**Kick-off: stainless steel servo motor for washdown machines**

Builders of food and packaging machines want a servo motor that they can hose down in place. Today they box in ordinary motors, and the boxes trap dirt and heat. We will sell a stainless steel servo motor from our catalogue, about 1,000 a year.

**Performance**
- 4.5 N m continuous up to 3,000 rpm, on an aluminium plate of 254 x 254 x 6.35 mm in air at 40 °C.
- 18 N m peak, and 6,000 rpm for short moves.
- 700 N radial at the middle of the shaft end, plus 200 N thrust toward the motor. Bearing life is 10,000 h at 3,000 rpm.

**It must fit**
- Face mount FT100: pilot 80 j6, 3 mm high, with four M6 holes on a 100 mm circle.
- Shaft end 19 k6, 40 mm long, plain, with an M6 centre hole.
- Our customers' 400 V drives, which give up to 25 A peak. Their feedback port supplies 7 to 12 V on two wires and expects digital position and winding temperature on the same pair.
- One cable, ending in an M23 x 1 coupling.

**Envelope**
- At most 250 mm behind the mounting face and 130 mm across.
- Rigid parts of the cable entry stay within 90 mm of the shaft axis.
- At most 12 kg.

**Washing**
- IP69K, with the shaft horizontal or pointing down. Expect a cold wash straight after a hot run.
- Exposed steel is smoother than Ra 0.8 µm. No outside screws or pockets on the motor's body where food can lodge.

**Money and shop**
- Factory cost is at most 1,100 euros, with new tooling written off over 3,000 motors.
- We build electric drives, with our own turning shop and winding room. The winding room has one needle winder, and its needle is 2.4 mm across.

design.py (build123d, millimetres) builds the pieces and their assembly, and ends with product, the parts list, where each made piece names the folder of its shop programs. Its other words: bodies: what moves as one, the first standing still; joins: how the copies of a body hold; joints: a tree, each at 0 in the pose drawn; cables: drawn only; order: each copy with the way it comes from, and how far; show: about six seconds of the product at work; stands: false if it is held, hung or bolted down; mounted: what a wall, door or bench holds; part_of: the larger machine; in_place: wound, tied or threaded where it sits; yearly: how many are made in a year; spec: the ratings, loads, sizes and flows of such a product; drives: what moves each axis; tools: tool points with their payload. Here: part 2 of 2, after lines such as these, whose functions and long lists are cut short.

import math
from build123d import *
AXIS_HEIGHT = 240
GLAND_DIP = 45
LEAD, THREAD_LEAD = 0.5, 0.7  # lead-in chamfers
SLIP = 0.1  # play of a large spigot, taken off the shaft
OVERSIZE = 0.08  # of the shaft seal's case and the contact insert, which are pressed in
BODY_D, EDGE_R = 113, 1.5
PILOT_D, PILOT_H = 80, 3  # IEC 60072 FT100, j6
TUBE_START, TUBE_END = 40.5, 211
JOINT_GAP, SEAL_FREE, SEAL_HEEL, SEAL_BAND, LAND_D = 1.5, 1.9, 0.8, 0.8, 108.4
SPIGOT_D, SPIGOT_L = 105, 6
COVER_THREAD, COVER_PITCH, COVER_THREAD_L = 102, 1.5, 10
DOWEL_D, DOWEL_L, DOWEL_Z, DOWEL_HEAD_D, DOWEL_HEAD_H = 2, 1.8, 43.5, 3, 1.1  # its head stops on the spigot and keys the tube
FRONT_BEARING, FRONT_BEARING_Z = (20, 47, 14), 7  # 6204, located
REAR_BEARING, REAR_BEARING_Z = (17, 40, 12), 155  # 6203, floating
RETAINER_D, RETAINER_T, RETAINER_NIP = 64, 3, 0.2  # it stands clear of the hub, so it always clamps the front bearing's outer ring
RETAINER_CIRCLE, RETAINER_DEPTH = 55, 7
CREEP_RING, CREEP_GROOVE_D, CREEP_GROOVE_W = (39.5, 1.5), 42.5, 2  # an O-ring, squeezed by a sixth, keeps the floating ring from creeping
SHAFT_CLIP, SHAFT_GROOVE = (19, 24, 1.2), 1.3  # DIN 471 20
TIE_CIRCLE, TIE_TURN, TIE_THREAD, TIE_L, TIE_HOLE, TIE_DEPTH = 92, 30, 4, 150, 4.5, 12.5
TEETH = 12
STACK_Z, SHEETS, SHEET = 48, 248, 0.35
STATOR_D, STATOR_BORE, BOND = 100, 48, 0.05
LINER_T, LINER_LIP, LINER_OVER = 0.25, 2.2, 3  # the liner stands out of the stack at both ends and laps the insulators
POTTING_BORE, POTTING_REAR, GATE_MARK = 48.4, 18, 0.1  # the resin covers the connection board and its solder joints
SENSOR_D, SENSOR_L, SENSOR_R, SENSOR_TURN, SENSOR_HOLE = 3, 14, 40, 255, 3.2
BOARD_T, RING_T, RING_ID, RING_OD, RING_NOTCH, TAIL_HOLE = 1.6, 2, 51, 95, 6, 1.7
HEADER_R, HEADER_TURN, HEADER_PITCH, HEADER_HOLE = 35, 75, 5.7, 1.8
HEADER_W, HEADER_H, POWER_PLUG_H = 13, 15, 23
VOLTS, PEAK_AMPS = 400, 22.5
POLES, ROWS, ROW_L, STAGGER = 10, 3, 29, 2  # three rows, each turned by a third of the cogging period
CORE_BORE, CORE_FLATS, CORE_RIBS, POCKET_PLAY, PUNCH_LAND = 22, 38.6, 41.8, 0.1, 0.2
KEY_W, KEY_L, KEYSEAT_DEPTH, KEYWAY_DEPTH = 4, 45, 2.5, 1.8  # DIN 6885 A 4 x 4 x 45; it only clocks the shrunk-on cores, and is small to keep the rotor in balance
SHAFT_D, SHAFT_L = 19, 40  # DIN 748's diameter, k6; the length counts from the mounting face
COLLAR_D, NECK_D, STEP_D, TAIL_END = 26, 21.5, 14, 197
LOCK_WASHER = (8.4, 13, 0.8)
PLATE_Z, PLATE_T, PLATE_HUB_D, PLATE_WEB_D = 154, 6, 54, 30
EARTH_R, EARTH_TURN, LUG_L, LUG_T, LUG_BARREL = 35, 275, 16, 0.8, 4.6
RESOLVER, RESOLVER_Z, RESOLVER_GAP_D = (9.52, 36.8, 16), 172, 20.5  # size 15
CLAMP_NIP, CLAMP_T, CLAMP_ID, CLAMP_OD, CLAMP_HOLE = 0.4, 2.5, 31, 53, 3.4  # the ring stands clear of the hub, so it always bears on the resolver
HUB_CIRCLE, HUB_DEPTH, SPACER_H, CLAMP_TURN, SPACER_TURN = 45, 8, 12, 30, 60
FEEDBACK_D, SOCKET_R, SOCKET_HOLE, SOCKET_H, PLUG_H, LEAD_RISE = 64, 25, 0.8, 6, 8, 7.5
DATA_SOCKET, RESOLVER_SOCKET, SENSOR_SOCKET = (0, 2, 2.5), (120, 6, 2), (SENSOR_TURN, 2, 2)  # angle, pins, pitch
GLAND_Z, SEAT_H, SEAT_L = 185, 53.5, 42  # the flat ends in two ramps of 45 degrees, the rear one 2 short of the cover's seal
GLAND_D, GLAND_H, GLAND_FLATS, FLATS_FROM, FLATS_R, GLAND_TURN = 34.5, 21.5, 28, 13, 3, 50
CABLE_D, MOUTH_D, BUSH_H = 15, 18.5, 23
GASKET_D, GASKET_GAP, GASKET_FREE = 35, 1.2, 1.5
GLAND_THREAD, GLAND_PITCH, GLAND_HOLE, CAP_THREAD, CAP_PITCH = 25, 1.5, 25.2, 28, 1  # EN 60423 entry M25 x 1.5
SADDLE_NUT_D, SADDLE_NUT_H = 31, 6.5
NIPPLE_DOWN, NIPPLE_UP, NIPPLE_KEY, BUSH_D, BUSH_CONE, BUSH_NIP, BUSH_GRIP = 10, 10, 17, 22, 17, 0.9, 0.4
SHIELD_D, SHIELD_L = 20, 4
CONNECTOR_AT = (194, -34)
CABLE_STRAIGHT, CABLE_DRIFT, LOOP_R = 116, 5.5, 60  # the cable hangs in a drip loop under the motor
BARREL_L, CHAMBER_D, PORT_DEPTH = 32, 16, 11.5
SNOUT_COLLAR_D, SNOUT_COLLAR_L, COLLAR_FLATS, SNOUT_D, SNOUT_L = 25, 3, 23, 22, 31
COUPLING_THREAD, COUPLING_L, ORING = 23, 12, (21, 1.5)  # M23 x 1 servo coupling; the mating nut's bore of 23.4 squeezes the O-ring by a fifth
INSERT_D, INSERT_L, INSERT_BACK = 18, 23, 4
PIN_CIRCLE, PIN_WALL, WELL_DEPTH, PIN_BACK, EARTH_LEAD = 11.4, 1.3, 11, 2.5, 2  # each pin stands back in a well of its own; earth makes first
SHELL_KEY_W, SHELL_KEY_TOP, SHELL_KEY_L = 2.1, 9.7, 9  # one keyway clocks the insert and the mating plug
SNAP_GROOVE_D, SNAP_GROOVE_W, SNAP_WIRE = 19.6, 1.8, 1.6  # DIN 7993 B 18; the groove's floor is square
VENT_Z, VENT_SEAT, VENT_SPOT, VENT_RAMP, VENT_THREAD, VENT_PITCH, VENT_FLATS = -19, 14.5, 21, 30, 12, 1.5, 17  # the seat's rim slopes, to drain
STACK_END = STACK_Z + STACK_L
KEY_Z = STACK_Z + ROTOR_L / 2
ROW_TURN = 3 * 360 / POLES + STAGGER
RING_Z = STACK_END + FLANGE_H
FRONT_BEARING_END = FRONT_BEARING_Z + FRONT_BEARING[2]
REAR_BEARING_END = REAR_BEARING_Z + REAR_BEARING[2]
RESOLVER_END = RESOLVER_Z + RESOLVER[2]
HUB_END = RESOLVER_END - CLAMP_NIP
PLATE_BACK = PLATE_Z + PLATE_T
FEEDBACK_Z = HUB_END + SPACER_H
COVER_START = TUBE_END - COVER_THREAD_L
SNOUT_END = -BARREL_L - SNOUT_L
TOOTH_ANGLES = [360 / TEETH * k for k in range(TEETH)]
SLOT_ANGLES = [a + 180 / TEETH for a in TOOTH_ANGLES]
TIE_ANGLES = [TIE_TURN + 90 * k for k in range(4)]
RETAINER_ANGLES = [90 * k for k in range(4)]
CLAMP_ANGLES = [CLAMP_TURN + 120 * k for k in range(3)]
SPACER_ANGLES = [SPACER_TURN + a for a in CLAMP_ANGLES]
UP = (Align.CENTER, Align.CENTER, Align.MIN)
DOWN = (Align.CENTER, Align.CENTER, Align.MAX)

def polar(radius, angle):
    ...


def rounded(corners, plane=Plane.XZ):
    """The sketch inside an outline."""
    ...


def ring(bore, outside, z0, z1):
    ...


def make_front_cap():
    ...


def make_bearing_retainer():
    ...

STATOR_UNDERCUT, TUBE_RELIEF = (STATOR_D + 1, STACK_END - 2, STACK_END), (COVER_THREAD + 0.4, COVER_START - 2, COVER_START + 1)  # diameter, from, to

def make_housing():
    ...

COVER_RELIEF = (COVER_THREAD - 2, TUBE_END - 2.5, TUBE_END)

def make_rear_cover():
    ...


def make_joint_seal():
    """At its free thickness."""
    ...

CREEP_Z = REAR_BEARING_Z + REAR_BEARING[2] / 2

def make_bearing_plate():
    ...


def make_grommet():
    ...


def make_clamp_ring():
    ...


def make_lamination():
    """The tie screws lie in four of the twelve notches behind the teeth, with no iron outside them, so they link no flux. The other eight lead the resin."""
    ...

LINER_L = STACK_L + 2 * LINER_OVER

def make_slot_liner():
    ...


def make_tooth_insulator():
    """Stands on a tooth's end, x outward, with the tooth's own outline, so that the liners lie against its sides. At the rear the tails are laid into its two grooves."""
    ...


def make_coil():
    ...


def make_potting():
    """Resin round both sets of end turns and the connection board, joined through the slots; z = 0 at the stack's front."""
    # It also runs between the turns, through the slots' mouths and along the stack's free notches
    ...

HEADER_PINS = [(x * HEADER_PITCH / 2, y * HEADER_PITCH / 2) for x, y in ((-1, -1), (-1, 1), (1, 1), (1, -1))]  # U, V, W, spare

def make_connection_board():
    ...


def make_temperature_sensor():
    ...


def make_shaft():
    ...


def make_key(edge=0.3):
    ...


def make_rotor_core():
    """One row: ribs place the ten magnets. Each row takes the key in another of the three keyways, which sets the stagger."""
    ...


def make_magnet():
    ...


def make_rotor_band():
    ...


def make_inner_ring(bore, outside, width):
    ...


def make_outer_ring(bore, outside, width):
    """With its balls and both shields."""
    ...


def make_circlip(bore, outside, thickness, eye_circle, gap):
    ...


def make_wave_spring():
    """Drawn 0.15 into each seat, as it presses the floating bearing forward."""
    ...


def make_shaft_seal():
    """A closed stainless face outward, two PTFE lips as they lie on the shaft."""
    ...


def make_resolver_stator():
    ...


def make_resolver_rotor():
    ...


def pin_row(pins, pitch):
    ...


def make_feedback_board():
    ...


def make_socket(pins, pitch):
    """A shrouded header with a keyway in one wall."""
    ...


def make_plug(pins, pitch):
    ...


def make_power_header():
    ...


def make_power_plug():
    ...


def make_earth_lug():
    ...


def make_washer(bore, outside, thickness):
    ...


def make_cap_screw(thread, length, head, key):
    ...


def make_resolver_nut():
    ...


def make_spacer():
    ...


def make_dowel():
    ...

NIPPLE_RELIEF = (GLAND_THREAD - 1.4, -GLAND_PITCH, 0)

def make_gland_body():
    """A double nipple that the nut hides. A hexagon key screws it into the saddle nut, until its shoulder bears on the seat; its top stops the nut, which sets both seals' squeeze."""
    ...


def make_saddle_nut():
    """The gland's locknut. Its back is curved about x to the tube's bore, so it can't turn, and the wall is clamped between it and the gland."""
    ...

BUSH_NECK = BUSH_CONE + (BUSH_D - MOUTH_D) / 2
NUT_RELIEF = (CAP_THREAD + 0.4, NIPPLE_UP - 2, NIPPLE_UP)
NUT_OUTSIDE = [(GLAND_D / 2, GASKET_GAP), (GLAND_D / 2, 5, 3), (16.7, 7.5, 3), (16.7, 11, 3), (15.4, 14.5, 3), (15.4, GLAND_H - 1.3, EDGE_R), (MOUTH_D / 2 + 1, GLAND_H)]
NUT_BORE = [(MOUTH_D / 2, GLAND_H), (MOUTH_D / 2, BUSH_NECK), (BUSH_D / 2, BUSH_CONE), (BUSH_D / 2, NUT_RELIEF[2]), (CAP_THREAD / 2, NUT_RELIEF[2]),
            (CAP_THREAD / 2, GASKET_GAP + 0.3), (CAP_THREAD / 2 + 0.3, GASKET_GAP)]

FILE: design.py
def make_gland_nut():
    with BuildPart() as nut:
        revolve(rounded(NUT_OUTSIDE + NUT_BORE), Axis.Z)
        revolve(ring(BUSH_D, *NUT_RELIEF), Axis.Z, mode=Mode.SUBTRACT)
        with BuildPart(mode=Mode.PRIVATE) as flat:
            with BuildSketch(Plane.XZ):
                with Locations((GLAND_FLATS / 2, FLATS_FROM)):
                    RectangleRounded(4 * FLATS_R, GLAND_H, FLATS_R, align=(Align.MIN, Align.MIN))
            extrude(amount=GLAND_D / 2, both=True)
        with PolarLocations(0, 6):
            add(flat.part, mode=Mode.SUBTRACT)
    return nut.part


BUSH = [(CABLE_D / 2 - BUSH_GRIP, NIPPLE_UP), (BUSH_D / 2, NIPPLE_UP), (BUSH_D / 2 - 0.1, BUSH_CONE + BUSH_NIP), (MOUTH_D / 2 + 0.1, BUSH_NECK + BUSH_NIP), (MOUTH_D / 2, BUSH_H, 1.2), (CABLE_D / 2 - BUSH_GRIP - 0.1, BUSH_H)]


def make_gland_bush():
    """At its free size: the nut's cone presses it onto the cable."""
    with BuildPart() as bush:
        revolve(rounded(BUSH), Axis.Z)
    return bush.part


def make_gland_gasket():
    with BuildPart() as gasket:
        revolve(ring(CAP_THREAD, GASKET_D, 0, GASKET_FREE), Axis.Z)
    return gasket.part


def make_shield_ring():
    """Its cone bears all round on the braid, which is folded back over the jacket."""
    with BuildPart() as shield:
        revolve(rounded([(CABLE_D / 2, 0), (SHIELD_D / 2 - LEAD, 0), (SHIELD_D / 2, LEAD), (SHIELD_D / 2, SHIELD_L), (CABLE_D / 2 + 0.5, SHIELD_L)]), Axis.Z)
    return shield.part


THREAD_END = SNOUT_END + COUPLING_L
ORING_GROOVE = (ORING[0], THREAD_END, THREAD_END + 2)
CONNECTOR_OUTSIDE = [(GLAND_D / 2, 0), (GLAND_D / 2, -BARREL_L, EDGE_R), (SNOUT_COLLAR_D / 2, -BARREL_L, 0.4), (SNOUT_COLLAR_D / 2, -BARREL_L - SNOUT_COLLAR_L, 0.4), (SNOUT_D / 2, -BARREL_L - SNOUT_COLLAR_L, 0.4),
                     (SNOUT_D / 2, THREAD_END + 4), (COUPLING_THREAD / 2, THREAD_END + 3), (COUPLING_THREAD / 2, SNOUT_END + THREAD_LEAD), (COUPLING_THREAD / 2 - THREAD_LEAD, SNOUT_END)]
CONNECTOR_SNOUT_BORE = [(INSERT_D / 2 + 0.3, SNOUT_END), (INSERT_D / 2, SNOUT_END + 0.3), (INSERT_D / 2, SNOUT_END + INSERT_L + INSERT_BACK), (CHAMBER_D / 2, SNOUT_END + INSERT_L + INSERT_BACK)]
CONNECTOR_PORT = [(CHAMBER_D / 2, -PORT_DEPTH), (GLAND_THREAD / 2, -PORT_DEPTH), (GLAND_THREAD / 2, -0.3), (GLAND_THREAD / 2 + 0.3, 0)]
SNAP_Z = SNOUT_END + INSERT_BACK - SNAP_WIRE / 2
SNAP_GROOVE = (SNAP_GROOVE_D, SNAP_Z - SNAP_GROOVE_W / 2, SNAP_Z + SNAP_GROOVE_W / 2)
PORT_RELIEF = (GLAND_THREAD + 0.4, -PORT_DEPTH, 2.5 - PORT_DEPTH)


def make_connector_body():
    with BuildPart() as body:
        revolve(rounded(CONNECTOR_OUTSIDE + CONNECTOR_SNOUT_BORE + CONNECTOR_PORT), Axis.Z)
        revolve(ring(ORING_GROOVE[0], GLAND_D, *ORING_GROOVE[1:]), Axis.Z, mode=Mode.SUBTRACT)
        for groove in (PORT_RELIEF, SNAP_GROOVE):
            revolve(ring(CHAMBER_D, *groove), Axis.Z, mode=Mode.SUBTRACT)
        with BuildSketch(Plane.XY.offset(SNOUT_END)):
            with Locations((SHELL_KEY_TOP, 0)):
                SlotOverall(2 * SHELL_KEY_W, SHELL_KEY_W, align=(Align.MAX, Align.CENTER))
        extrude(amount=SHELL_KEY_L, mode=Mode.SUBTRACT)
        with Locations((0, 0, -BARREL_L)), PolarLocations(COLLAR_FLATS / 2, 2):  # spanner flats
            Box(SNOUT_COLLAR_L, GLAND_D, 2 * SNOUT_COLLAR_L, align=(Align.MIN, Align.CENTER, Align.MAX), mode=Mode.SUBTRACT)
        with Locations(Plane.YZ.offset(VENT_SEAT)), Locations((0, VENT_Z)):
            Cone(VENT_SPOT / 2, VENT_SPOT / 2 + 5 * math.tan(math.radians(VENT_RAMP)), 5, align=UP, mode=Mode.SUBTRACT)
            Cylinder(VENT_THREAD / 2, VENT_SEAT, align=DOWN, mode=Mode.SUBTRACT)
    return body.part


def make_vent_plug():
    """Air passes the membrane under its cap; its own O-ring lies under the hexagon."""
    with BuildPart() as vent:
        with BuildSketch():
            RegularPolygon(VENT_FLATS / 2, 6, major_radius=False)
        extrude(amount=7)
        revolve(rounded([(0, 7), (VENT_FLATS / 2 - 1, 7), (VENT_FLATS / 2 - 1, 10, 2), (0, 10)]), Axis.Z)
        Cylinder(VENT_THREAD / 2, 6, align=DOWN)
        with Locations((0, 0, 5)):
            Cylinder(3, 11, align=DOWN, mode=Mode.SUBTRACT)
        with Locations((0, 0, 4)):
            Cylinder(0.75, 2 * VENT_FLATS, rotation=(90, 0, 0), mode=Mode.SUBTRACT)
    return vent.part


# U, V, W, earth and the data pair: each core's diameter, colour and place in the cable; each pin's diameter and place in the insert
CONDUCTORS = [(2.8, "black", (-3.2, 3.2)), (2.8, "brown", (0, 4.6)), (2.8, "grey", (3.2, 3.2)), (2.8, "green", (-3.8, -0.5)), (1.4, "blue", (4.2, -0.5)), (1.4, "white", (4.2, -2.5))]
PINS = [*[(2, polar(PIN_CIRCLE / 2, a)) for a in (170, 110, 50)], (2, (0, 0)), *[(1, polar(PIN_CIRCLE / 2, a)) for a in (312, 268)]]
VENT_TUBE_D, VENT_TUBE_AT, VENT_TUBE_END = 4, (0, -4), 34


def make_contact_insert():
    """The mating plug's sockets enter the wells. Between phases lie 6.7 of air and over 20 of surface, and 10 of air to the data pins."""
    with BuildPart() as insert:
        Cylinder((INSERT_D + OVERSIZE) / 2, INSERT_L, align=UP)
        chamfer(insert.edges().sort_by(Axis.Z)[-1], 0.3)
        with BuildSketch():
            with Locations((0, SHELL_KEY_TOP - 0.1)):
                SlotOverall(SHELL_KEY_W, SHELL_KEY_W - 0.1, rotation=90, align=(Align.MAX, Align.CENTER))
        extrude(amount=SHELL_KEY_L - INSERT_BACK - 0.5)
        for k, (d, place) in enumerate(PINS):
            with Locations(place):
                Cylinder(d / 2 + PIN_WALL, WELL_DEPTH, align=UP, mode=Mode.SUBTRACT)
            with Locations((*place, WELL_DEPTH)):
                Cylinder(d / 2, WELL_DEPTH - PIN_BACK + EARTH_LEAD * (k == 3), align=DOWN)
    return insert.part


def make_snap_ring():
    with BuildPart() as snap:
        with BuildSketch(Plane.XZ):
            with Locations(((SNAP_GROOVE_D - SNAP_WIRE) / 2, 0)):
                Circle(SNAP_WIRE / 2)
        revolve(axis=Axis.Z, revolution_arc=320)
    return snap.part


def make_o_ring(bore, cord):
    with BuildPart() as seal:
        Torus((bore + cord) / 2, cord / 2)
    return seal.part


# ================================================================ places
MOTOR = Location(Plane((0, 0, AXIS_HEIGHT), (0, *polar(1, 180 + GLAND_DIP)), (1, 0, 0)))
GLAND = MOTOR * Location(Plane((SEAT_H, 0, GLAND_Z), (0, 0, 1), (1, 0, 0)))
CONNECTOR = Location(Plane((*CONNECTOR_AT, GASKET_D / 2), (0, 0, 1), (0, -1, 0)))
CABLE_END = CONNECTOR * Location(Plane((0, 0, 0), (0, -1, 0), (0, 0, -1)))
GLANDS = (GLAND, CONNECTOR)


def at(z, angle=0, radius=0):
    return MOTOR * Rot(0, 0, angle) * Pos(radius, 0, z)


def spot(place, x=0, y=0, z=0):
    return [round(v, 3) for v in (place * Pos(x, y, z)).position]


def way(place, x, y, z):
    return [round(v, 4) for v in ((place * Pos(x, y, z)).position - place.position).normalized()]


def via(place, point, heading):
    return ["frame", spot(place, *point), way(place, *heading)]


HEADER = at(RING_Z + RING_T, HEADER_TURN, HEADER_R)
MAGNET_PLACES = [at(STACK_Z + ROW_L * row, STAGGER * row + 360 / POLES * k) for row in range(ROWS) for k in range(POLES)]
LUG = at(PLATE_BACK, EARTH_TURN, EARTH_R) * Rot(0, 0, 90)
VENT = CONNECTOR * Pos(VENT_SEAT, 0, VENT_Z) * Rot(0, 90, 0)
on_board = lambda socket: at(FEEDBACK_Z + BOARD_T, socket[0], SOCKET_R)

if __name__ == "__main__":
    lamination, liner, insulator, coil = make_lamination(), make_slot_liner(), make_tooth_insulator(), make_coil()
    core, magnet, joint_seal, spacer = make_rotor_core(), make_magnet(), make_joint_seal(), make_spacer()
    tie_screw, clamp_screw, board_screw = make_cap_screw(TIE_THREAD, TIE_L, 7, 3), make_cap_screw(3, 8, 5.5, 2.5), make_cap_screw(3, 6, 5.5, 2.5)
    gasket, nipple, shield, bush, nut = make_gland_gasket(), make_gland_body(), make_shield_ring(), make_gland_bush(), make_gland_nut()
    assembly = Compound(children=[
        MOTOR * make_housing(),  # Housing-1
        MOTOR * make_front_cap(),  # Front cap-1
        MOTOR * make_rear_cover(),  # Rear cover-1
        *[at(z) * joint_seal for z in (TUBE_START - JOINT_GAP / 2, TUBE_END + JOINT_GAP / 2)],  # Joint seal
        at(DOWEL_Z, 0, (SPIGOT_D - SLIP) / 2) * Rot(0, 90, 0) * make_dowel(),  # Dowel-1
        at(-PILOT_H) * make_shaft_seal(),  # Shaft seal-1
        at(FRONT_BEARING_Z) * make_outer_ring(*FRONT_BEARING),  # Front bearing outer-1
        at(FRONT_BEARING_Z) * make_inner_ring(*FRONT_BEARING),  # Front bearing inner-1
        at(FRONT_BEARING_END) * make_bearing_retainer(),  # Bearing retainer-1
        *[at(FRONT_BEARING_END + RETAINER_T, a, RETAINER_CIRCLE / 2) * clamp_screw for a in RETAINER_ANGLES],  # Retainer screw
        at(FRONT_BEARING_Z - SHAFT_CLIP[2]) * make_circlip(*SHAFT_CLIP, 24, 2),  # Shaft circlip-1
        *[at(STACK_Z + SHEET * k) * lamination for k in range(SHEETS)],  # Stator lamination
        *[at(STACK_Z - LINER_OVER, a) * liner for a in SLOT_ANGLES],  # Slot liner
        *[at(z, a) * Rot(flip, 0, 0) * insulator for z, flip in ((STACK_Z, 180), (STACK_END, 0)) for a in TOOTH_ANGLES],  # Tooth insulator
        *[at(STACK_Z, a) * coil for a in TOOTH_ANGLES],  # Stator coil
        at(STACK_Z) * make_potting(),  # Potting-1
        at(STACK_END + POTTING_REAR, SENSOR_TURN, SENSOR_R) * make_temperature_sensor(),  # Temperature sensor-1
        at(RING_Z) * make_connection_board(),  # Connection board-1
        HEADER * make_power_header(),  # Power header-1
        HEADER * make_power_plug(),  # Power plug-1
        MOTOR * make_shaft(),  # Shaft-1
        at(KEY_Z, 0, CORE_BORE / 2 - KEYSEAT_DEPTH) * make_key(),  # Rotor key-1
        *[at(STACK_Z + ROW_L * row, ROW_TURN * row) * core for row in range(ROWS)],  # Rotor core
        *[place * magnet for place in MAGNET_PLACES],  # Rotor magnet
        at(STACK_Z) * make_rotor_band(),  # Rotor band-1
        at(REAR_BEARING_Z) * make_outer_ring(*REAR_BEARING),  # Rear bearing outer-1
        at(REAR_BEARING_Z) * make_inner_ring(*REAR_BEARING),  # Rear bearing inner-1
        at(REAR_BEARING_END) * make_wave_spring(),  # Wave spring-1
        MOTOR * make_bearing_plate(),  # Bearing plate-1
        at(CREEP_Z) * make_o_ring(*CREEP_RING),  # Bearing O-ring-1
        at(PLATE_Z, SENSOR_TURN, SENSOR_R) * make_grommet(),  # Grommet-1
        *[at(PLATE_BACK, a, TIE_CIRCLE / 2) * tie_screw for a in TIE_ANGLES],  # Tie screw
        at(RESOLVER_Z) * make_resolver_rotor(),  # Resolver rotor-1
        at(RESOLVER_END) * make_washer(*LOCK_WASHER),  # Lock washer-1
        at(RESOLVER_END + LOCK_WASHER[2]) * make_resolver_nut(),  # Resolver nut-1
        at(RESOLVER_Z) * make_resolver_stator(),  # Resolver stator-1
        at(RESOLVER_END, CLAMP_TURN) * make_clamp_ring(),  # Clamp ring-1
        *[at(RESOLVER_END + CLAMP_T, a, HUB_CIRCLE / 2) * clamp_screw for a in CLAMP_ANGLES],  # Clamp screw
        *[at(HUB_END, a, HUB_CIRCLE / 2) * spacer for a in SPACER_ANGLES],  # Spacer
        at(FEEDBACK_Z) * make_feedback_board(),  # Feedback board-1
        *[at(FEEDBACK_Z + BOARD_T, a, HUB_CIRCLE / 2) * board_screw for a in SPACER_ANGLES],  # Board screw
        on_board(DATA_SOCKET) * make_socket(*DATA_SOCKET[1:]),  # Data socket-1
        on_board(DATA_SOCKET) * make_plug(*DATA_SOCKET[1:]),  # Data plug-1
        on_board(RESOLVER_SOCKET) * make_socket(*RESOLVER_SOCKET[1:]),  # Resolver socket-1
        on_board(RESOLVER_SOCKET) * make_plug(*RESOLVER_SOCKET[1:]),  # Resolver plug-1
        on_board(SENSOR_SOCKET) * make_socket(*SENSOR_SOCKET[1:]),  # Sensor socket-1
        on_board(SENSOR_SOCKET) * make_plug(*SENSOR_SOCKET[1:]),  # Sensor plug-1
        LUG * make_earth_lug(),  # Earth lug-1
        LUG * Pos(0, 0, LUG_T) * make_washer(4.3, 8, 0.5),  # Earth washer-1
        LUG * Pos(0, 0, LUG_T + 0.5) * make_cap_screw(4, 6, 7, 3),  # Earth screw-1
        GLAND * Pos(0, 0, STATOR_D / 2 - SEAT_H - SADDLE_NUT_H) * make_saddle_nut(),  # Saddle nut-1
        *[place * Pos(0, 0, (GASKET_GAP - GASKET_FREE) / 2) * gasket for place in GLANDS],  # Gland gasket
        *[place * nipple for place in GLANDS],  # Gland body
        *[place * Pos(0, 0, NIPPLE_UP - SHIELD_L) * shield for place in GLANDS],  # Shield ring
        *[place * bush for place in GLANDS],  # Gland bush
        *[place * Rot(0, 0, GLAND_TURN) * nut for place in GLANDS],  # Gland nut
        CONNECTOR * make_connector_body(),  # Connector body-1
        CONNECTOR * Pos(0, 0, SNOUT_END + INSERT_BACK) * Rot(0, 0, -90) * make_contact_insert(),  # Contact insert-1
        CONNECTOR * Pos(0, 0, SNAP_Z) * Rot(0, 0, 20) * make_snap_ring(),  # Snap ring-1
        CONNECTOR * Pos(0, 0, THREAD_END + 1) * make_o_ring(*ORING),  # Coupling O-ring-1
        VENT * make_vent_plug(),  # Vent plug-1
    ])


# ================================================================ wiring
def in_cable(along=0, across=0):
    """The way of the jacket, or of a core in it: from the connector round the drip loop and straight into the gland."""
    loop = [GLAND * Pos(CABLE_DRIFT + turn / 45, -LOOP_R, CABLE_STRAIGHT) * Rot(turn, 0, 0) * Pos(0, LOOP_R, 0) * Rot(0, 3, 0) for turn in (135, 90, 45, 0)]
    places = [CABLE_END * Pos(0, 0, NIPPLE_DOWN - 2), CABLE_END * Pos(0, 0, -BUSH_H), *loop, GLAND * Pos(0, 0, BUSH_H), GLAND * Pos(0, 0, STATOR_D / 2 - SEAT_H)]
    return [via(place, (along, -across, 0), (0, 0, -1)) for place in places]


def from_pin(k):
    """From the back of the contact insert, past the vent tube's end and through the cable."""
    (along, across), (x, y) = CONDUCTORS[k][2], PINS[k][1]
    return [via(CABLE_END, (x, -y, -SNOUT_END - INSERT_BACK - INSERT_L), (0, 0, -1)), via(CABLE_END, (along, -across, -VENT_Z), (0, 0, -1)), *in_cable(along, across),
            via(GLAND, (along, -across, -NIPPLE_DOWN), (0, 0, -1))]


def phase_lead(k):
    """Round the resolver's hub and down into the power plug."""
    pin, z = HEADER_PINS[k], GLAND_Z + CONDUCTORS[k][2][0]
    drop = z - (RING_Z + RING_T + POWER_PLUG_H)
    return [*from_pin(k), via(at(z, 26, 37), (0, 0, 0), (0.15, 1, 0)),
            via(HEADER, (pin[0] - 1, pin[1] - drop, POWER_PLUG_H + drop), (0.15, 1, 0)), via(HEADER, (*pin, POWER_PLUG_H), (0, 0, -1))]


def earth_lead():
    return [*from_pin(3), via(at(GLAND_Z + CONDUCTORS[3][2][0] - 4, -20, 35), (0, 0, 0), (0.1, -1, -0.6)), via(LUG, (LUG_L, 0, LUG_BARREL / 2), (-1, 0, 0))]


def vent_tube():
    along, across = VENT_TUBE_AT
    return [via(CABLE_END, (along, -across, -VENT_Z), (0, 0, -1)), *in_cable(along, across), via(MOTOR, (VENT_TUBE_END, across, GLAND_Z), (-1, 0, 0))]


def over_the_edge(socket, y, radius):
    """Up past the feedback board's edge, and down into a plug."""
    arch = (radius - SOCKET_R) / 2
    return [via(on_board(socket), (2 * arch, y, PLUG_H), (0, 0, 1)), via(on_board(socket), (arch, y, PLUG_H + arch), (-1, 0, 0)), via(on_board(socket), (0, y, PLUG_H), (0, 0, -1))]


def data_lead(k):
    (along, across), edge = CONDUCTORS[4 + k][2], FEEDBACK_D / 2 + 4
    return [*from_pin(4 + k), via(MOTOR, (edge, across, GLAND_Z + along + 7.5), (0, 0, 1)), *over_the_edge(DATA_SOCKET, pin_row(*DATA_SOCKET[1:])[1 - k][1], edge)]


def resolver_lead(y):
    place, edge = at(RESOLVER_END, RESOLVER_SOCKET[0]), FEEDBACK_D / 2 + 4
    return [via(place, (13, y, 0), (0, 0, 1)), via(place, (19, y, LEAD_RISE), (1, 0, 0)), via(place, (edge - 6, y, LEAD_RISE), (1, 0, 0)), via(place, (edge, y, LEAD_RISE + 6), (0, 0, 1)), *over_the_edge(RESOLVER_SOCKET, y, edge)]


def sensor_lead(y):
    place = at(0, SENSOR_TURN, SENSOR_R)
    return [via(place, (0, 0.6 * y, STACK_END + POTTING_REAR), (0, 0, 1)), via(place, (0, 0.6 * y, PLATE_BACK), (0, 0, 1)), *over_the_edge(SENSOR_SOCKET, y, SENSOR_R)]


def copies(name, count, first=1):
    return [f"{name}-{k}" for k in range(first, first + count)]


def thread(male, d, pitch, z0, z1, x=0, y=0):
    return {"male": male, "d": d, "pitch": pitch, "from": [x, y, z0], "to": [x, y, z1]}


def made(folder, material, finish, **more):
    return {"folder": folder, "material": material, "finish": finish, **more}


def bought(name, material, finish, grams=None, **more):
    return {"bought": name, "material": material, "finish": finish, **({"grams": grams} if grams else {}), **more}


def put(names, heading, travel):
    return {"put": [names] if isinstance(names, str) else names, "from": heading, "travel": travel}


def gland_steps(k):
    return [put(f"{name}-{k}", way(GLANDS[k - 1], 0, 0, 1), 30) for name in ("Gland gasket", "Gland body", "Shield ring", "Gland bush", "Gland nut")]


STAINLESS, POLISHED = "stainless steel 316", "polished stainless steel"
FRONT, REAR = [-1, 0, 0], [1, 0, 0]
LAMINATIONS, LINERS, COILS = copies("Stator lamination", SHEETS), copies("Slot liner", TEETH), copies("Stator coil", TEETH)
INSULATORS, CORES, MAGNETS = copies("Tooth insulator", 2 * TEETH), copies("Rotor core", ROWS), copies("Rotor magnet", ROWS * POLES)
RESOLVER_UNIT = "frameless resolver size 15, one speed, 7 V 10 kHz"
BEARING_STEEL, HOT_BEARING = "bearing steel 100Cr6", "2Z C3, non-contact steel shields, rings and food-grade grease for 150 C"
GLAND_SET = "hygienic EMC cable gland M25 x 1.5, long thread, IP69K, for a 15 cable"
SIGNALS = ("Data", "Resolver", "Sensor")

product = {
    "name": "Stainless washdown servo motor",
    "yearly": 1000,
    "part_of": "food-processing machine",
    "stands": False,
    "mounted": ["Front cap-1"],
    "pieces": {
        "Housing": made("housing", STAINLESS, POLISHED, threads=[thread(False, COVER_THREAD, COVER_PITCH, TUBE_END, TUBE_RELIEF[2])]),
        "Front cap": made("front_cap", STAINLESS, POLISHED),
        "Rear cover": made("rear_cover", STAINLESS, POLISHED, threads=[thread(True, COVER_THREAD, COVER_PITCH, COVER_START + 1, COVER_RELIEF[1])]),
        "Joint seal": made("joint_seal", "silicone", "#4f8fc8 rubber"),
        "Shaft": made("shaft", STAINLESS, "stainless steel"),
        "Rotor core": made("rotor_core", "sintered steel", "steel"),
        "Stator lamination": made("stator_lamination", "electrical steel M270-35A", "dark grey steel"),  # to EN 10106, coated at the mill with insulating bonding varnish
        "Slot liner": made("slot_liner", "PET", "#efe8d2 plastic", flexible=True),  # aramid-faced polyester film of class F
        "Tooth insulator": made("tooth_insulator", "PPS-GF40", "#e6dcc0 plastic"),
        "Stator coil": made("stator_coil", "copper", "copper", flexible=True),
        "Connection board": made("connection_board", "FR4", "green"),
        "Feedback board": made("feedback_board", "FR4", "green"),
        "Bearing plate": made("bearing_plate", "aluminium 6061-T6", "aluminium"),
        "Clamp ring": made("clamp_ring", "stainless steel 304", "stainless steel"),
        "Bearing retainer": made("bearing_retainer", "stainless steel 304", "stainless steel"),
        "Dowel": made("dowel", STAINLESS, "stainless steel"),
        "Saddle nut": made("saddle_nut", "brass C360", "brass", threads=[thread(False, GLAND_THREAD, GLAND_PITCH, 0, SADDLE_NUT_H - 1)]),
        "Connector body": made("connector_body", STAINLESS, POLISHED, threads=[thread(False, GLAND_THREAD, GLAND_PITCH, 0, PORT_RELIEF[2])]),
        "Rotor magnet": bought("NdFeB N38UH loaf magnet 11 x 4 x 28.8, nickel plated", "NdFeB", "nickel", 9),
        "Rotor band": bought("glass-fibre banding tape in epoxy, 0.25 thick", "glass fibre", "#c9b56a plastic", 6),
        "Potting": bought("two-part thermally conductive epoxy resin, class F", "epoxy resin", "clear amber", 290),
        "Temperature sensor": bought("Pt1000 temperature sensor 3 x 14, reinforced insulation", "ceramic", "white plastic", 0.2),
        "Front bearing outer": bought(f"ball bearing 6204 {HOT_BEARING}", BEARING_STEEL, "steel"),
        "Front bearing inner": bought(f"ball bearing 6204 {HOT_BEARING}", BEARING_STEEL, "steel"),
        "Rear bearing outer": bought(f"ball bearing 6203 {HOT_BEARING}", BEARING_STEEL, "steel"),
        "Rear bearing inner": bought(f"ball bearing 6203 {HOT_BEARING}", BEARING_STEEL, "steel"),
        "Bearing O-ring": {"bought": f"ORING {CREEP_RING[0]}x{CREEP_RING[1]}", "material": "rubber FKM", "finish": "black rubber"},
        "Rotor key": bought(f"parallel key DIN 6885 A {KEY_W} x {KEY_W} x {KEY_L}", "steel C45", "steel"),
        "Shaft circlip": bought("circlip DIN 471 20 x 1.2", "spring steel", "blackened steel", flexible=True),
        "Wave spring": bought("wave spring washer 39 x 33.5 x 0.4 for a 40 bearing, free height 3.2, 70 N at 2", "spring steel", "blackened steel", flexible=True),
        "Shaft seal": bought("rotary shaft seal 19 x 47 x 7, food-grade PTFE lips in a 316L case", "PTFE", "stainless steel", 28),
        "Resolver stator": bought(RESOLVER_UNIT, "steel", "steel", 60),
        "Resolver rotor": bought(RESOLVER_UNIT, "steel", "copper", 25),
        "Resolver nut": {"bought": "ISO4032 M8x1"},
        "Lock washer": bought("ribbed conical safety washer 8.4 x 13 x 0.8", "spring steel", "blackened steel"),
        "Tie screw": bought("motor through-bolt M4 x 150 with socket head and locking patch, A2-70", "stainless steel 304", "stainless steel", threads=[thread(True, TIE_THREAD, 0.7, 20 - TIE_L, -TIE_L)]),
        "Retainer screw": {"bought": "ISO4762 M3x8"},
        "Clamp screw": {"bought": "ISO4762 M3x8"},
        "Board screw": {"bought": "ISO4762 M3x6"},
        "Earth screw": {"bought": "ISO4762 M4x6"},
        "Earth washer": bought("serrated lock washer DIN 6798 A 4.3", "stainless steel 304", "stainless steel"),
        "Earth lug": bought("ring terminal M4 for 1.5 mm2", "copper", "tin"),
        "Grommet": bought("silicone grommet for a 10 hole in 6 plate, bore 8", "silicone", "black rubber"),
        "Spacer": bought("hexagon spacer M3 x 12, male and female", "brass C360", "nickel", threads=[thread(True, 3, 0.5, 0, -6), thread(False, 3, 0.5, SPACER_H, SPACER_H - 7)]),
        "Power header": bought("keyed power header 2 x 2, pitch 5.7, 600 V 23 A, 150 C", "PPS-GF40", "black plastic", 4),
        "Power plug": bought("keyed crimp plug 2 x 2, pitch 5.7, 600 V 23 A, 150 C", "PPS-GF40", "dark grey plastic", 4),
        "Data socket": bought("shrouded header, 2 pins, pitch 2.5, 3 A, 125 C", "PA6-GF30 V0", "white plastic", 0.4),
        "Data plug": bought("keyed crimp plug, 2 pins, pitch 2.5, 3 A, 125 C", "PA6-GF30 V0", "white plastic", 0.3),
        "Resolver socket": bought("shrouded header, 6 pins, pitch 2, 2 A, 125 C", "PA6-GF30 V0", "white plastic", 0.5),
        "Resolver plug": bought("keyed crimp plug, 6 pins, pitch 2, 2 A, 125 C", "PA6-GF30 V0", "white plastic", 0.4),
        "Sensor socket": bought("shrouded header, 2 pins, pitch 2, 2 A, 125 C", "PA6-GF30 V0", "white plastic", 0.2),
        "Sensor plug": bought("keyed crimp plug, 2 pins, pitch 2, 2 A, 125 C", "PA6-GF30 V0", "white plastic", 0.2),
        # The gland is sold as a set of five pieces.
        "Gland body": bought(f"{GLAND_SET}: body", STAINLESS, "stainless steel",
                             threads=[thread(True, GLAND_THREAD, GLAND_PITCH, THREAD_LEAD - NIPPLE_DOWN, NIPPLE_RELIEF[1]), thread(True, CAP_THREAD, CAP_PITCH, NIPPLE_UP - THREAD_LEAD, 0)]),
        "Gland nut": bought(f"{GLAND_SET}: cap nut", STAINLESS, POLISHED, threads=[thread(False, CAP_THREAD, CAP_PITCH, GASKET_GAP, NUT_RELIEF[1])]),
        "Gland bush": bought(f"{GLAND_SET}: sealing bush", "silicone", "#2f45b5 rubber"),
        "Gland gasket": bought(f"{GLAND_SET}: base gasket", "silicone", "#2f45b5 rubber"),
        "Shield ring": bought(f"{GLAND_SET}: shield contact ring", "brass C360", "nickel"),
        "Contact insert": bought("M23 hybrid connector insert, 3 + earth 630 V 30 A and a data pair, earth contact sprung against the shell", "PA6-GF30 V0", "black plastic", 14),
        "Snap ring": bought("round-wire snap ring DIN 7993 B 18", "stainless spring steel 301", "stainless steel", flexible=True),
        "Coupling O-ring": {"bought": "ORING 21x1.5", "material": "rubber EPDM", "finish": "#2f45b5 rubber"},
        "Vent plug": bought("membrane vent plug M12 x 1.5 with O-ring, IP69K", STAINLESS, "stainless steel", 16, threads=[thread(True, VENT_THREAD, VENT_PITCH, 0, -6)]),
    },
    "bodies": {"frame": ["Housing-1"], "rotor": ["Shaft-1", "Rotor key-1", *CORES, *MAGNETS, "Rotor band-1", "Front bearing inner-1", "Rear bearing inner-1", "Shaft circlip-1", "Resolver rotor-1", "Lock washer-1", "Resolver nut-1"]},
    # The rear cover takes none: its thread and seal are greased with food-grade paste, and a strap wrench on its rim gives 25 N m.
    "joins": [
        *[[a, b, "glue"] for a, b in zip(LAMINATIONS, LAMINATIONS[1:])],  # baked bonding varnish
        # The bond cures at 150 C, so the tube stays shrunk onto it at every running temperature.
        *[[sheet, "Housing-1", "glue"] for sheet in LAMINATIONS[::31] + LAMINATIONS[-1:]],  # every sheet is bonded to the tube
        *[[liner, "Potting-1", "glue"] for liner in LINERS],
        *[[insulator, "Potting-1", "glue"] for insulator in INSULATORS],
        *[[coil, "Connection board-1", "solder"] for coil in COILS],
        *[[coil, "Potting-1", "glue"] for coil in COILS],
        ["Potting-1", "Housing-1", "glue"], ["Connection board-1", "Potting-1", "glue"], ["Temperature sensor-1", "Potting-1", "glue"],
        ["Power header-1", "Connection board-1", "solder"], ["Power plug-1", "Power header-1", "press"],  # the plug slides in and latches
        *[[f"{signal} socket-1", "Feedback board-1", "solder"] for signal in SIGNALS],
        *[[f"{signal} plug-1", f"{signal} socket-1", "press"] for signal in SIGNALS],  # each slides in and latches
        *[[core, "Shaft-1", "press"] for core in CORES],
        *[[magnet, CORES[k // POLES], "glue"] for k, magnet in enumerate(MAGNETS)],
        *[["Rotor band-1", magnet, "glue"] for magnet in MAGNETS[::POLES]],  # the band is bonded to all thirty
        ["Front bearing inner-1", "Shaft-1", "press"], ["Rear bearing inner-1", "Shaft-1", "press"],
        ["Shaft seal-1", "Front cap-1", "press"], ["Dowel-1", "Front cap-1", "press"], ["Contact insert-1", "Connector body-1", "press"],
    ],
    "joints": [{"name": "shaft", "type": "hinge", "on": "frame", "moves": "rotor", "at": spot(MOTOR, z=FRONT_BEARING_Z + FRONT_BEARING[2] / 2), "axis": REAR}],
    # 120 turns a phase, of 0.40 ohm cold, give 0.92 N m/A hot: 5.1 A rated, 22.5 A peak, 370 V between lines at 6000 rpm, cold.
    # On the rating plate (aluminium 254 x 254 x 6.35, 40 C air) 4.5 N m holds to 3000 rpm, 1400 W: copper 47 W, iron 32 W, rotor 5 W, friction 15 W,
    #   and the winding rises 98 K. Faster, the lasting torque falls to 3 N m at 4500 rpm and 2 N m at 5000; 6000 rpm is for short moves.
    "drives": [{"joint": "shaft", "by": ["Stator coil-1", "Rotor magnet-11"], "rated": 4.5, "peak": 18, "speed": 36000, "brake": False}],  # all coils and magnets drive
    "tools": [{"on": "Shaft-1", "at": spot(MOTOR, z=-SHAFT_L / 2), "payload_kg": 70}],  # no weight is carried: this is the 700 N pull of a belt or pinion

    # Power rail: the servo drive in the cabinet, 400 V three-phase, 5.1 A rated and 22.5 A peak, by three cores of 1.5 mm2,
    #   the power plug and the connection board to the twelve coils in star. Fuse, current limit, stop and safe torque off are the drive's.
    #   Each coil is soldered between two nets of that board, four coils in series a phase.
    # Earth: its own core and screw on the bearing plate; the braid ends on the shield ring in each gland.
    # Feedback rail: the drive's feedback port, 7 to 12 V, 0.1 A, on the data pair to J1 of the feedback board, whose step-down converter makes 3.3 V.
    # Resolver: six leads to J2, excited by the board's amplifier. Pt1000: two leads to J3. There is no brake and no fan.
    # All leads inside are insulated for 150 C. The braid and the data pair's own shield are not drawn
    # Vent tube: open in the motor's rear cavity and under the connector's membrane plug.
    "cables": [
        {"d": CABLE_D, "finish": "#f0703f rubber", "through": in_cable()},
        *[{"d": d, "finish": f"{colour} plastic", "through": lead} for (d, colour, _), lead in zip(CONDUCTORS, [phase_lead(0), phase_lead(1), phase_lead(2), earth_lead(), data_lead(0), data_lead(1)])],
        *[{"d": 1, "finish": f"{colour} plastic", "through": resolver_lead(y)} for (_, y), colour in zip(pin_row(*RESOLVER_SOCKET[1:]), ("red", "black", "yellow", "blue", "orange", "white"))],
        *[{"d": 1, "finish": "white plastic", "through": sensor_lead(y)} for _, y in pin_row(*SENSOR_SOCKET[1:])],
        {"d": VENT_TUBE_D, "finish": "white plastic", "through": vent_tube()},
    ],
    "order": [
        {"put": LAMINATIONS[:1]}, *[put(sheet, REAR, 1) for sheet in LAMINATIONS[1:]],
        put(LINERS, REAR, LINER_L), put(INSULATORS[:TEETH], FRONT, 5), put(INSULATORS[TEETH:], REAR, 5),
        {"put": COILS, "in_place": "wound"},
        put("Connection board-1", REAR, 6), put("Power header-1", REAR, 5),
        put("Housing-1", REAR, 125),  # heated, and lowered over the stator
        {"put": ["Potting-1"], "in_place": "poured"},  # round a mandrel whose four bars keep the tie screws' notches open and in line with the dowel's
        put("Temperature sensor-1", REAR, 75),
        # The cores are heated and dropped over the key. The magnets are bonded unmagnetised; the banded rotor is magnetised, and balanced to G2.5.
        # The dabs of balancing putty on the cores' two end faces are not drawn
        {"group": "rotor", "steps": [
            {"put": ["Shaft-1"]}, put("Rotor key-1", way(MOTOR, 1, 0, 0), 10), *[put(core, REAR, TAIL_END - STACK_Z - ROW_L * row + 1) for row, core in enumerate(CORES)],
            *[put(magnet, way(place, 1, 0, 0), 3) for magnet, place in zip(MAGNETS, MAGNET_PLACES)],
            {"put": ["Rotor band-1"], "in_place": "wound"},
            put(["Rear bearing inner-1", "Rear bearing outer-1"], REAR, 45),
            {"group": "cap", "steps": [
                {"put": ["Front cap-1"]}, put("Dowel-1", way(MOTOR, 1, 0, 0), 10), put(["Front bearing outer-1", "Front bearing inner-1"], REAR, 45),
                put("Bearing retainer-1", REAR, 30), put(copies("Retainer screw", 4), REAR, 35), put("Joint seal-1", REAR, 15)]},
            put("@cap", FRONT, 95), put("Shaft circlip-1", FRONT, 50)]},
        put("@rotor", FRONT, 168),
        {"group": "plate", "steps": [{"put": ["Bearing plate-1"]}, put("Bearing O-ring-1", FRONT, 10), put("Grommet-1", REAR, 10)]},
        put("Wave spring-1", REAR, 50), put("@plate", REAR, 65), put(copies("Tie screw", 4), REAR, 200),
        put("Shaft seal-1", FRONT, 50),
        put("Resolver rotor-1", REAR, 45), put("Lock washer-1", REAR, 30), put("Resolver nut-1", REAR, 30),
        put("Resolver stator-1", REAR, 45), put("Clamp ring-1", REAR, 30),
        put(copies("Clamp screw", 3), REAR, 35), put(copies("Spacer", 3), REAR, 35),
        {"put": ["Saddle nut-1"], "path": [[2 * v for v in way(GLAND, 0, 0, -1)], [50, 0, 0]]},
        *gland_steps(1),  # nut, bush and ring go onto the cable first, and the contacts into their plugs last
        put("Earth lug-1", REAR, 55), put("Earth washer-1", REAR, 55), put("Earth screw-1", REAR, 65), put("Power plug-1", REAR, 65),
        {"group": "feedback", "steps": [{"put": ["Feedback board-1"]}, put([f"{signal} socket-1" for signal in SIGNALS], REAR, 10)]},
        put("@feedback", REAR, 25), put(copies("Board screw", 3), REAR, 25), put([f"{signal} plug-1" for signal in SIGNALS], REAR, 20),
        {"group": "cover", "steps": [{"put": ["Rear cover-1"]}, put("Joint seal-2", FRONT, 15)]}, put("@cover", REAR, 20),
        {"group": "connector", "steps": [
            {"put": ["Connector body-1"]}, put("Contact insert-1", way(CONNECTOR, 0, 0, -1), 30), put("Snap ring-1", way(CONNECTOR, 0, 0, -1), 10),
            put("Coupling O-ring-1", way(CONNECTOR, 0, 0, -1), 20), put("Vent plug-1", way(VENT, 0, 0, 1), 15), *gland_steps(2)]},
        put("@connector", way(CONNECTOR, 0, 0, -1), 30),
    ],
    "show": [{"move": {"shaft": 90}, "seconds": 0.8}, {"move": {"shaft": 270}, "seconds": 0.8}, {"move": {"shaft": -180}, "seconds": 1.4}, {"move": {"shaft": 1440}, "seconds": 3, "steady": True}],
    "spec": {
        "grams": 10600,
        "volts": VOLTS, "watts": 1400, "ip": 69,
        "mates": [["Front cap-1", "PCD 100"], ["Front cap-1", "M6"], ["Shaft-1", "M6"], ["Connector body-1", "M23x1"]],
        "loads": [{"on": "Shaft-1", "newtons": 700, "way": [0, 0, -1], "at": spot(MOTOR, z=-SHAFT_L / 2)}, {"on": "Shaft-1", "newtons": 200, "way": REAR, "at": spot(MOTOR, z=-SHAFT_L)},
                  {"joint": "shaft", "newton_metres": 18}],
    },
}
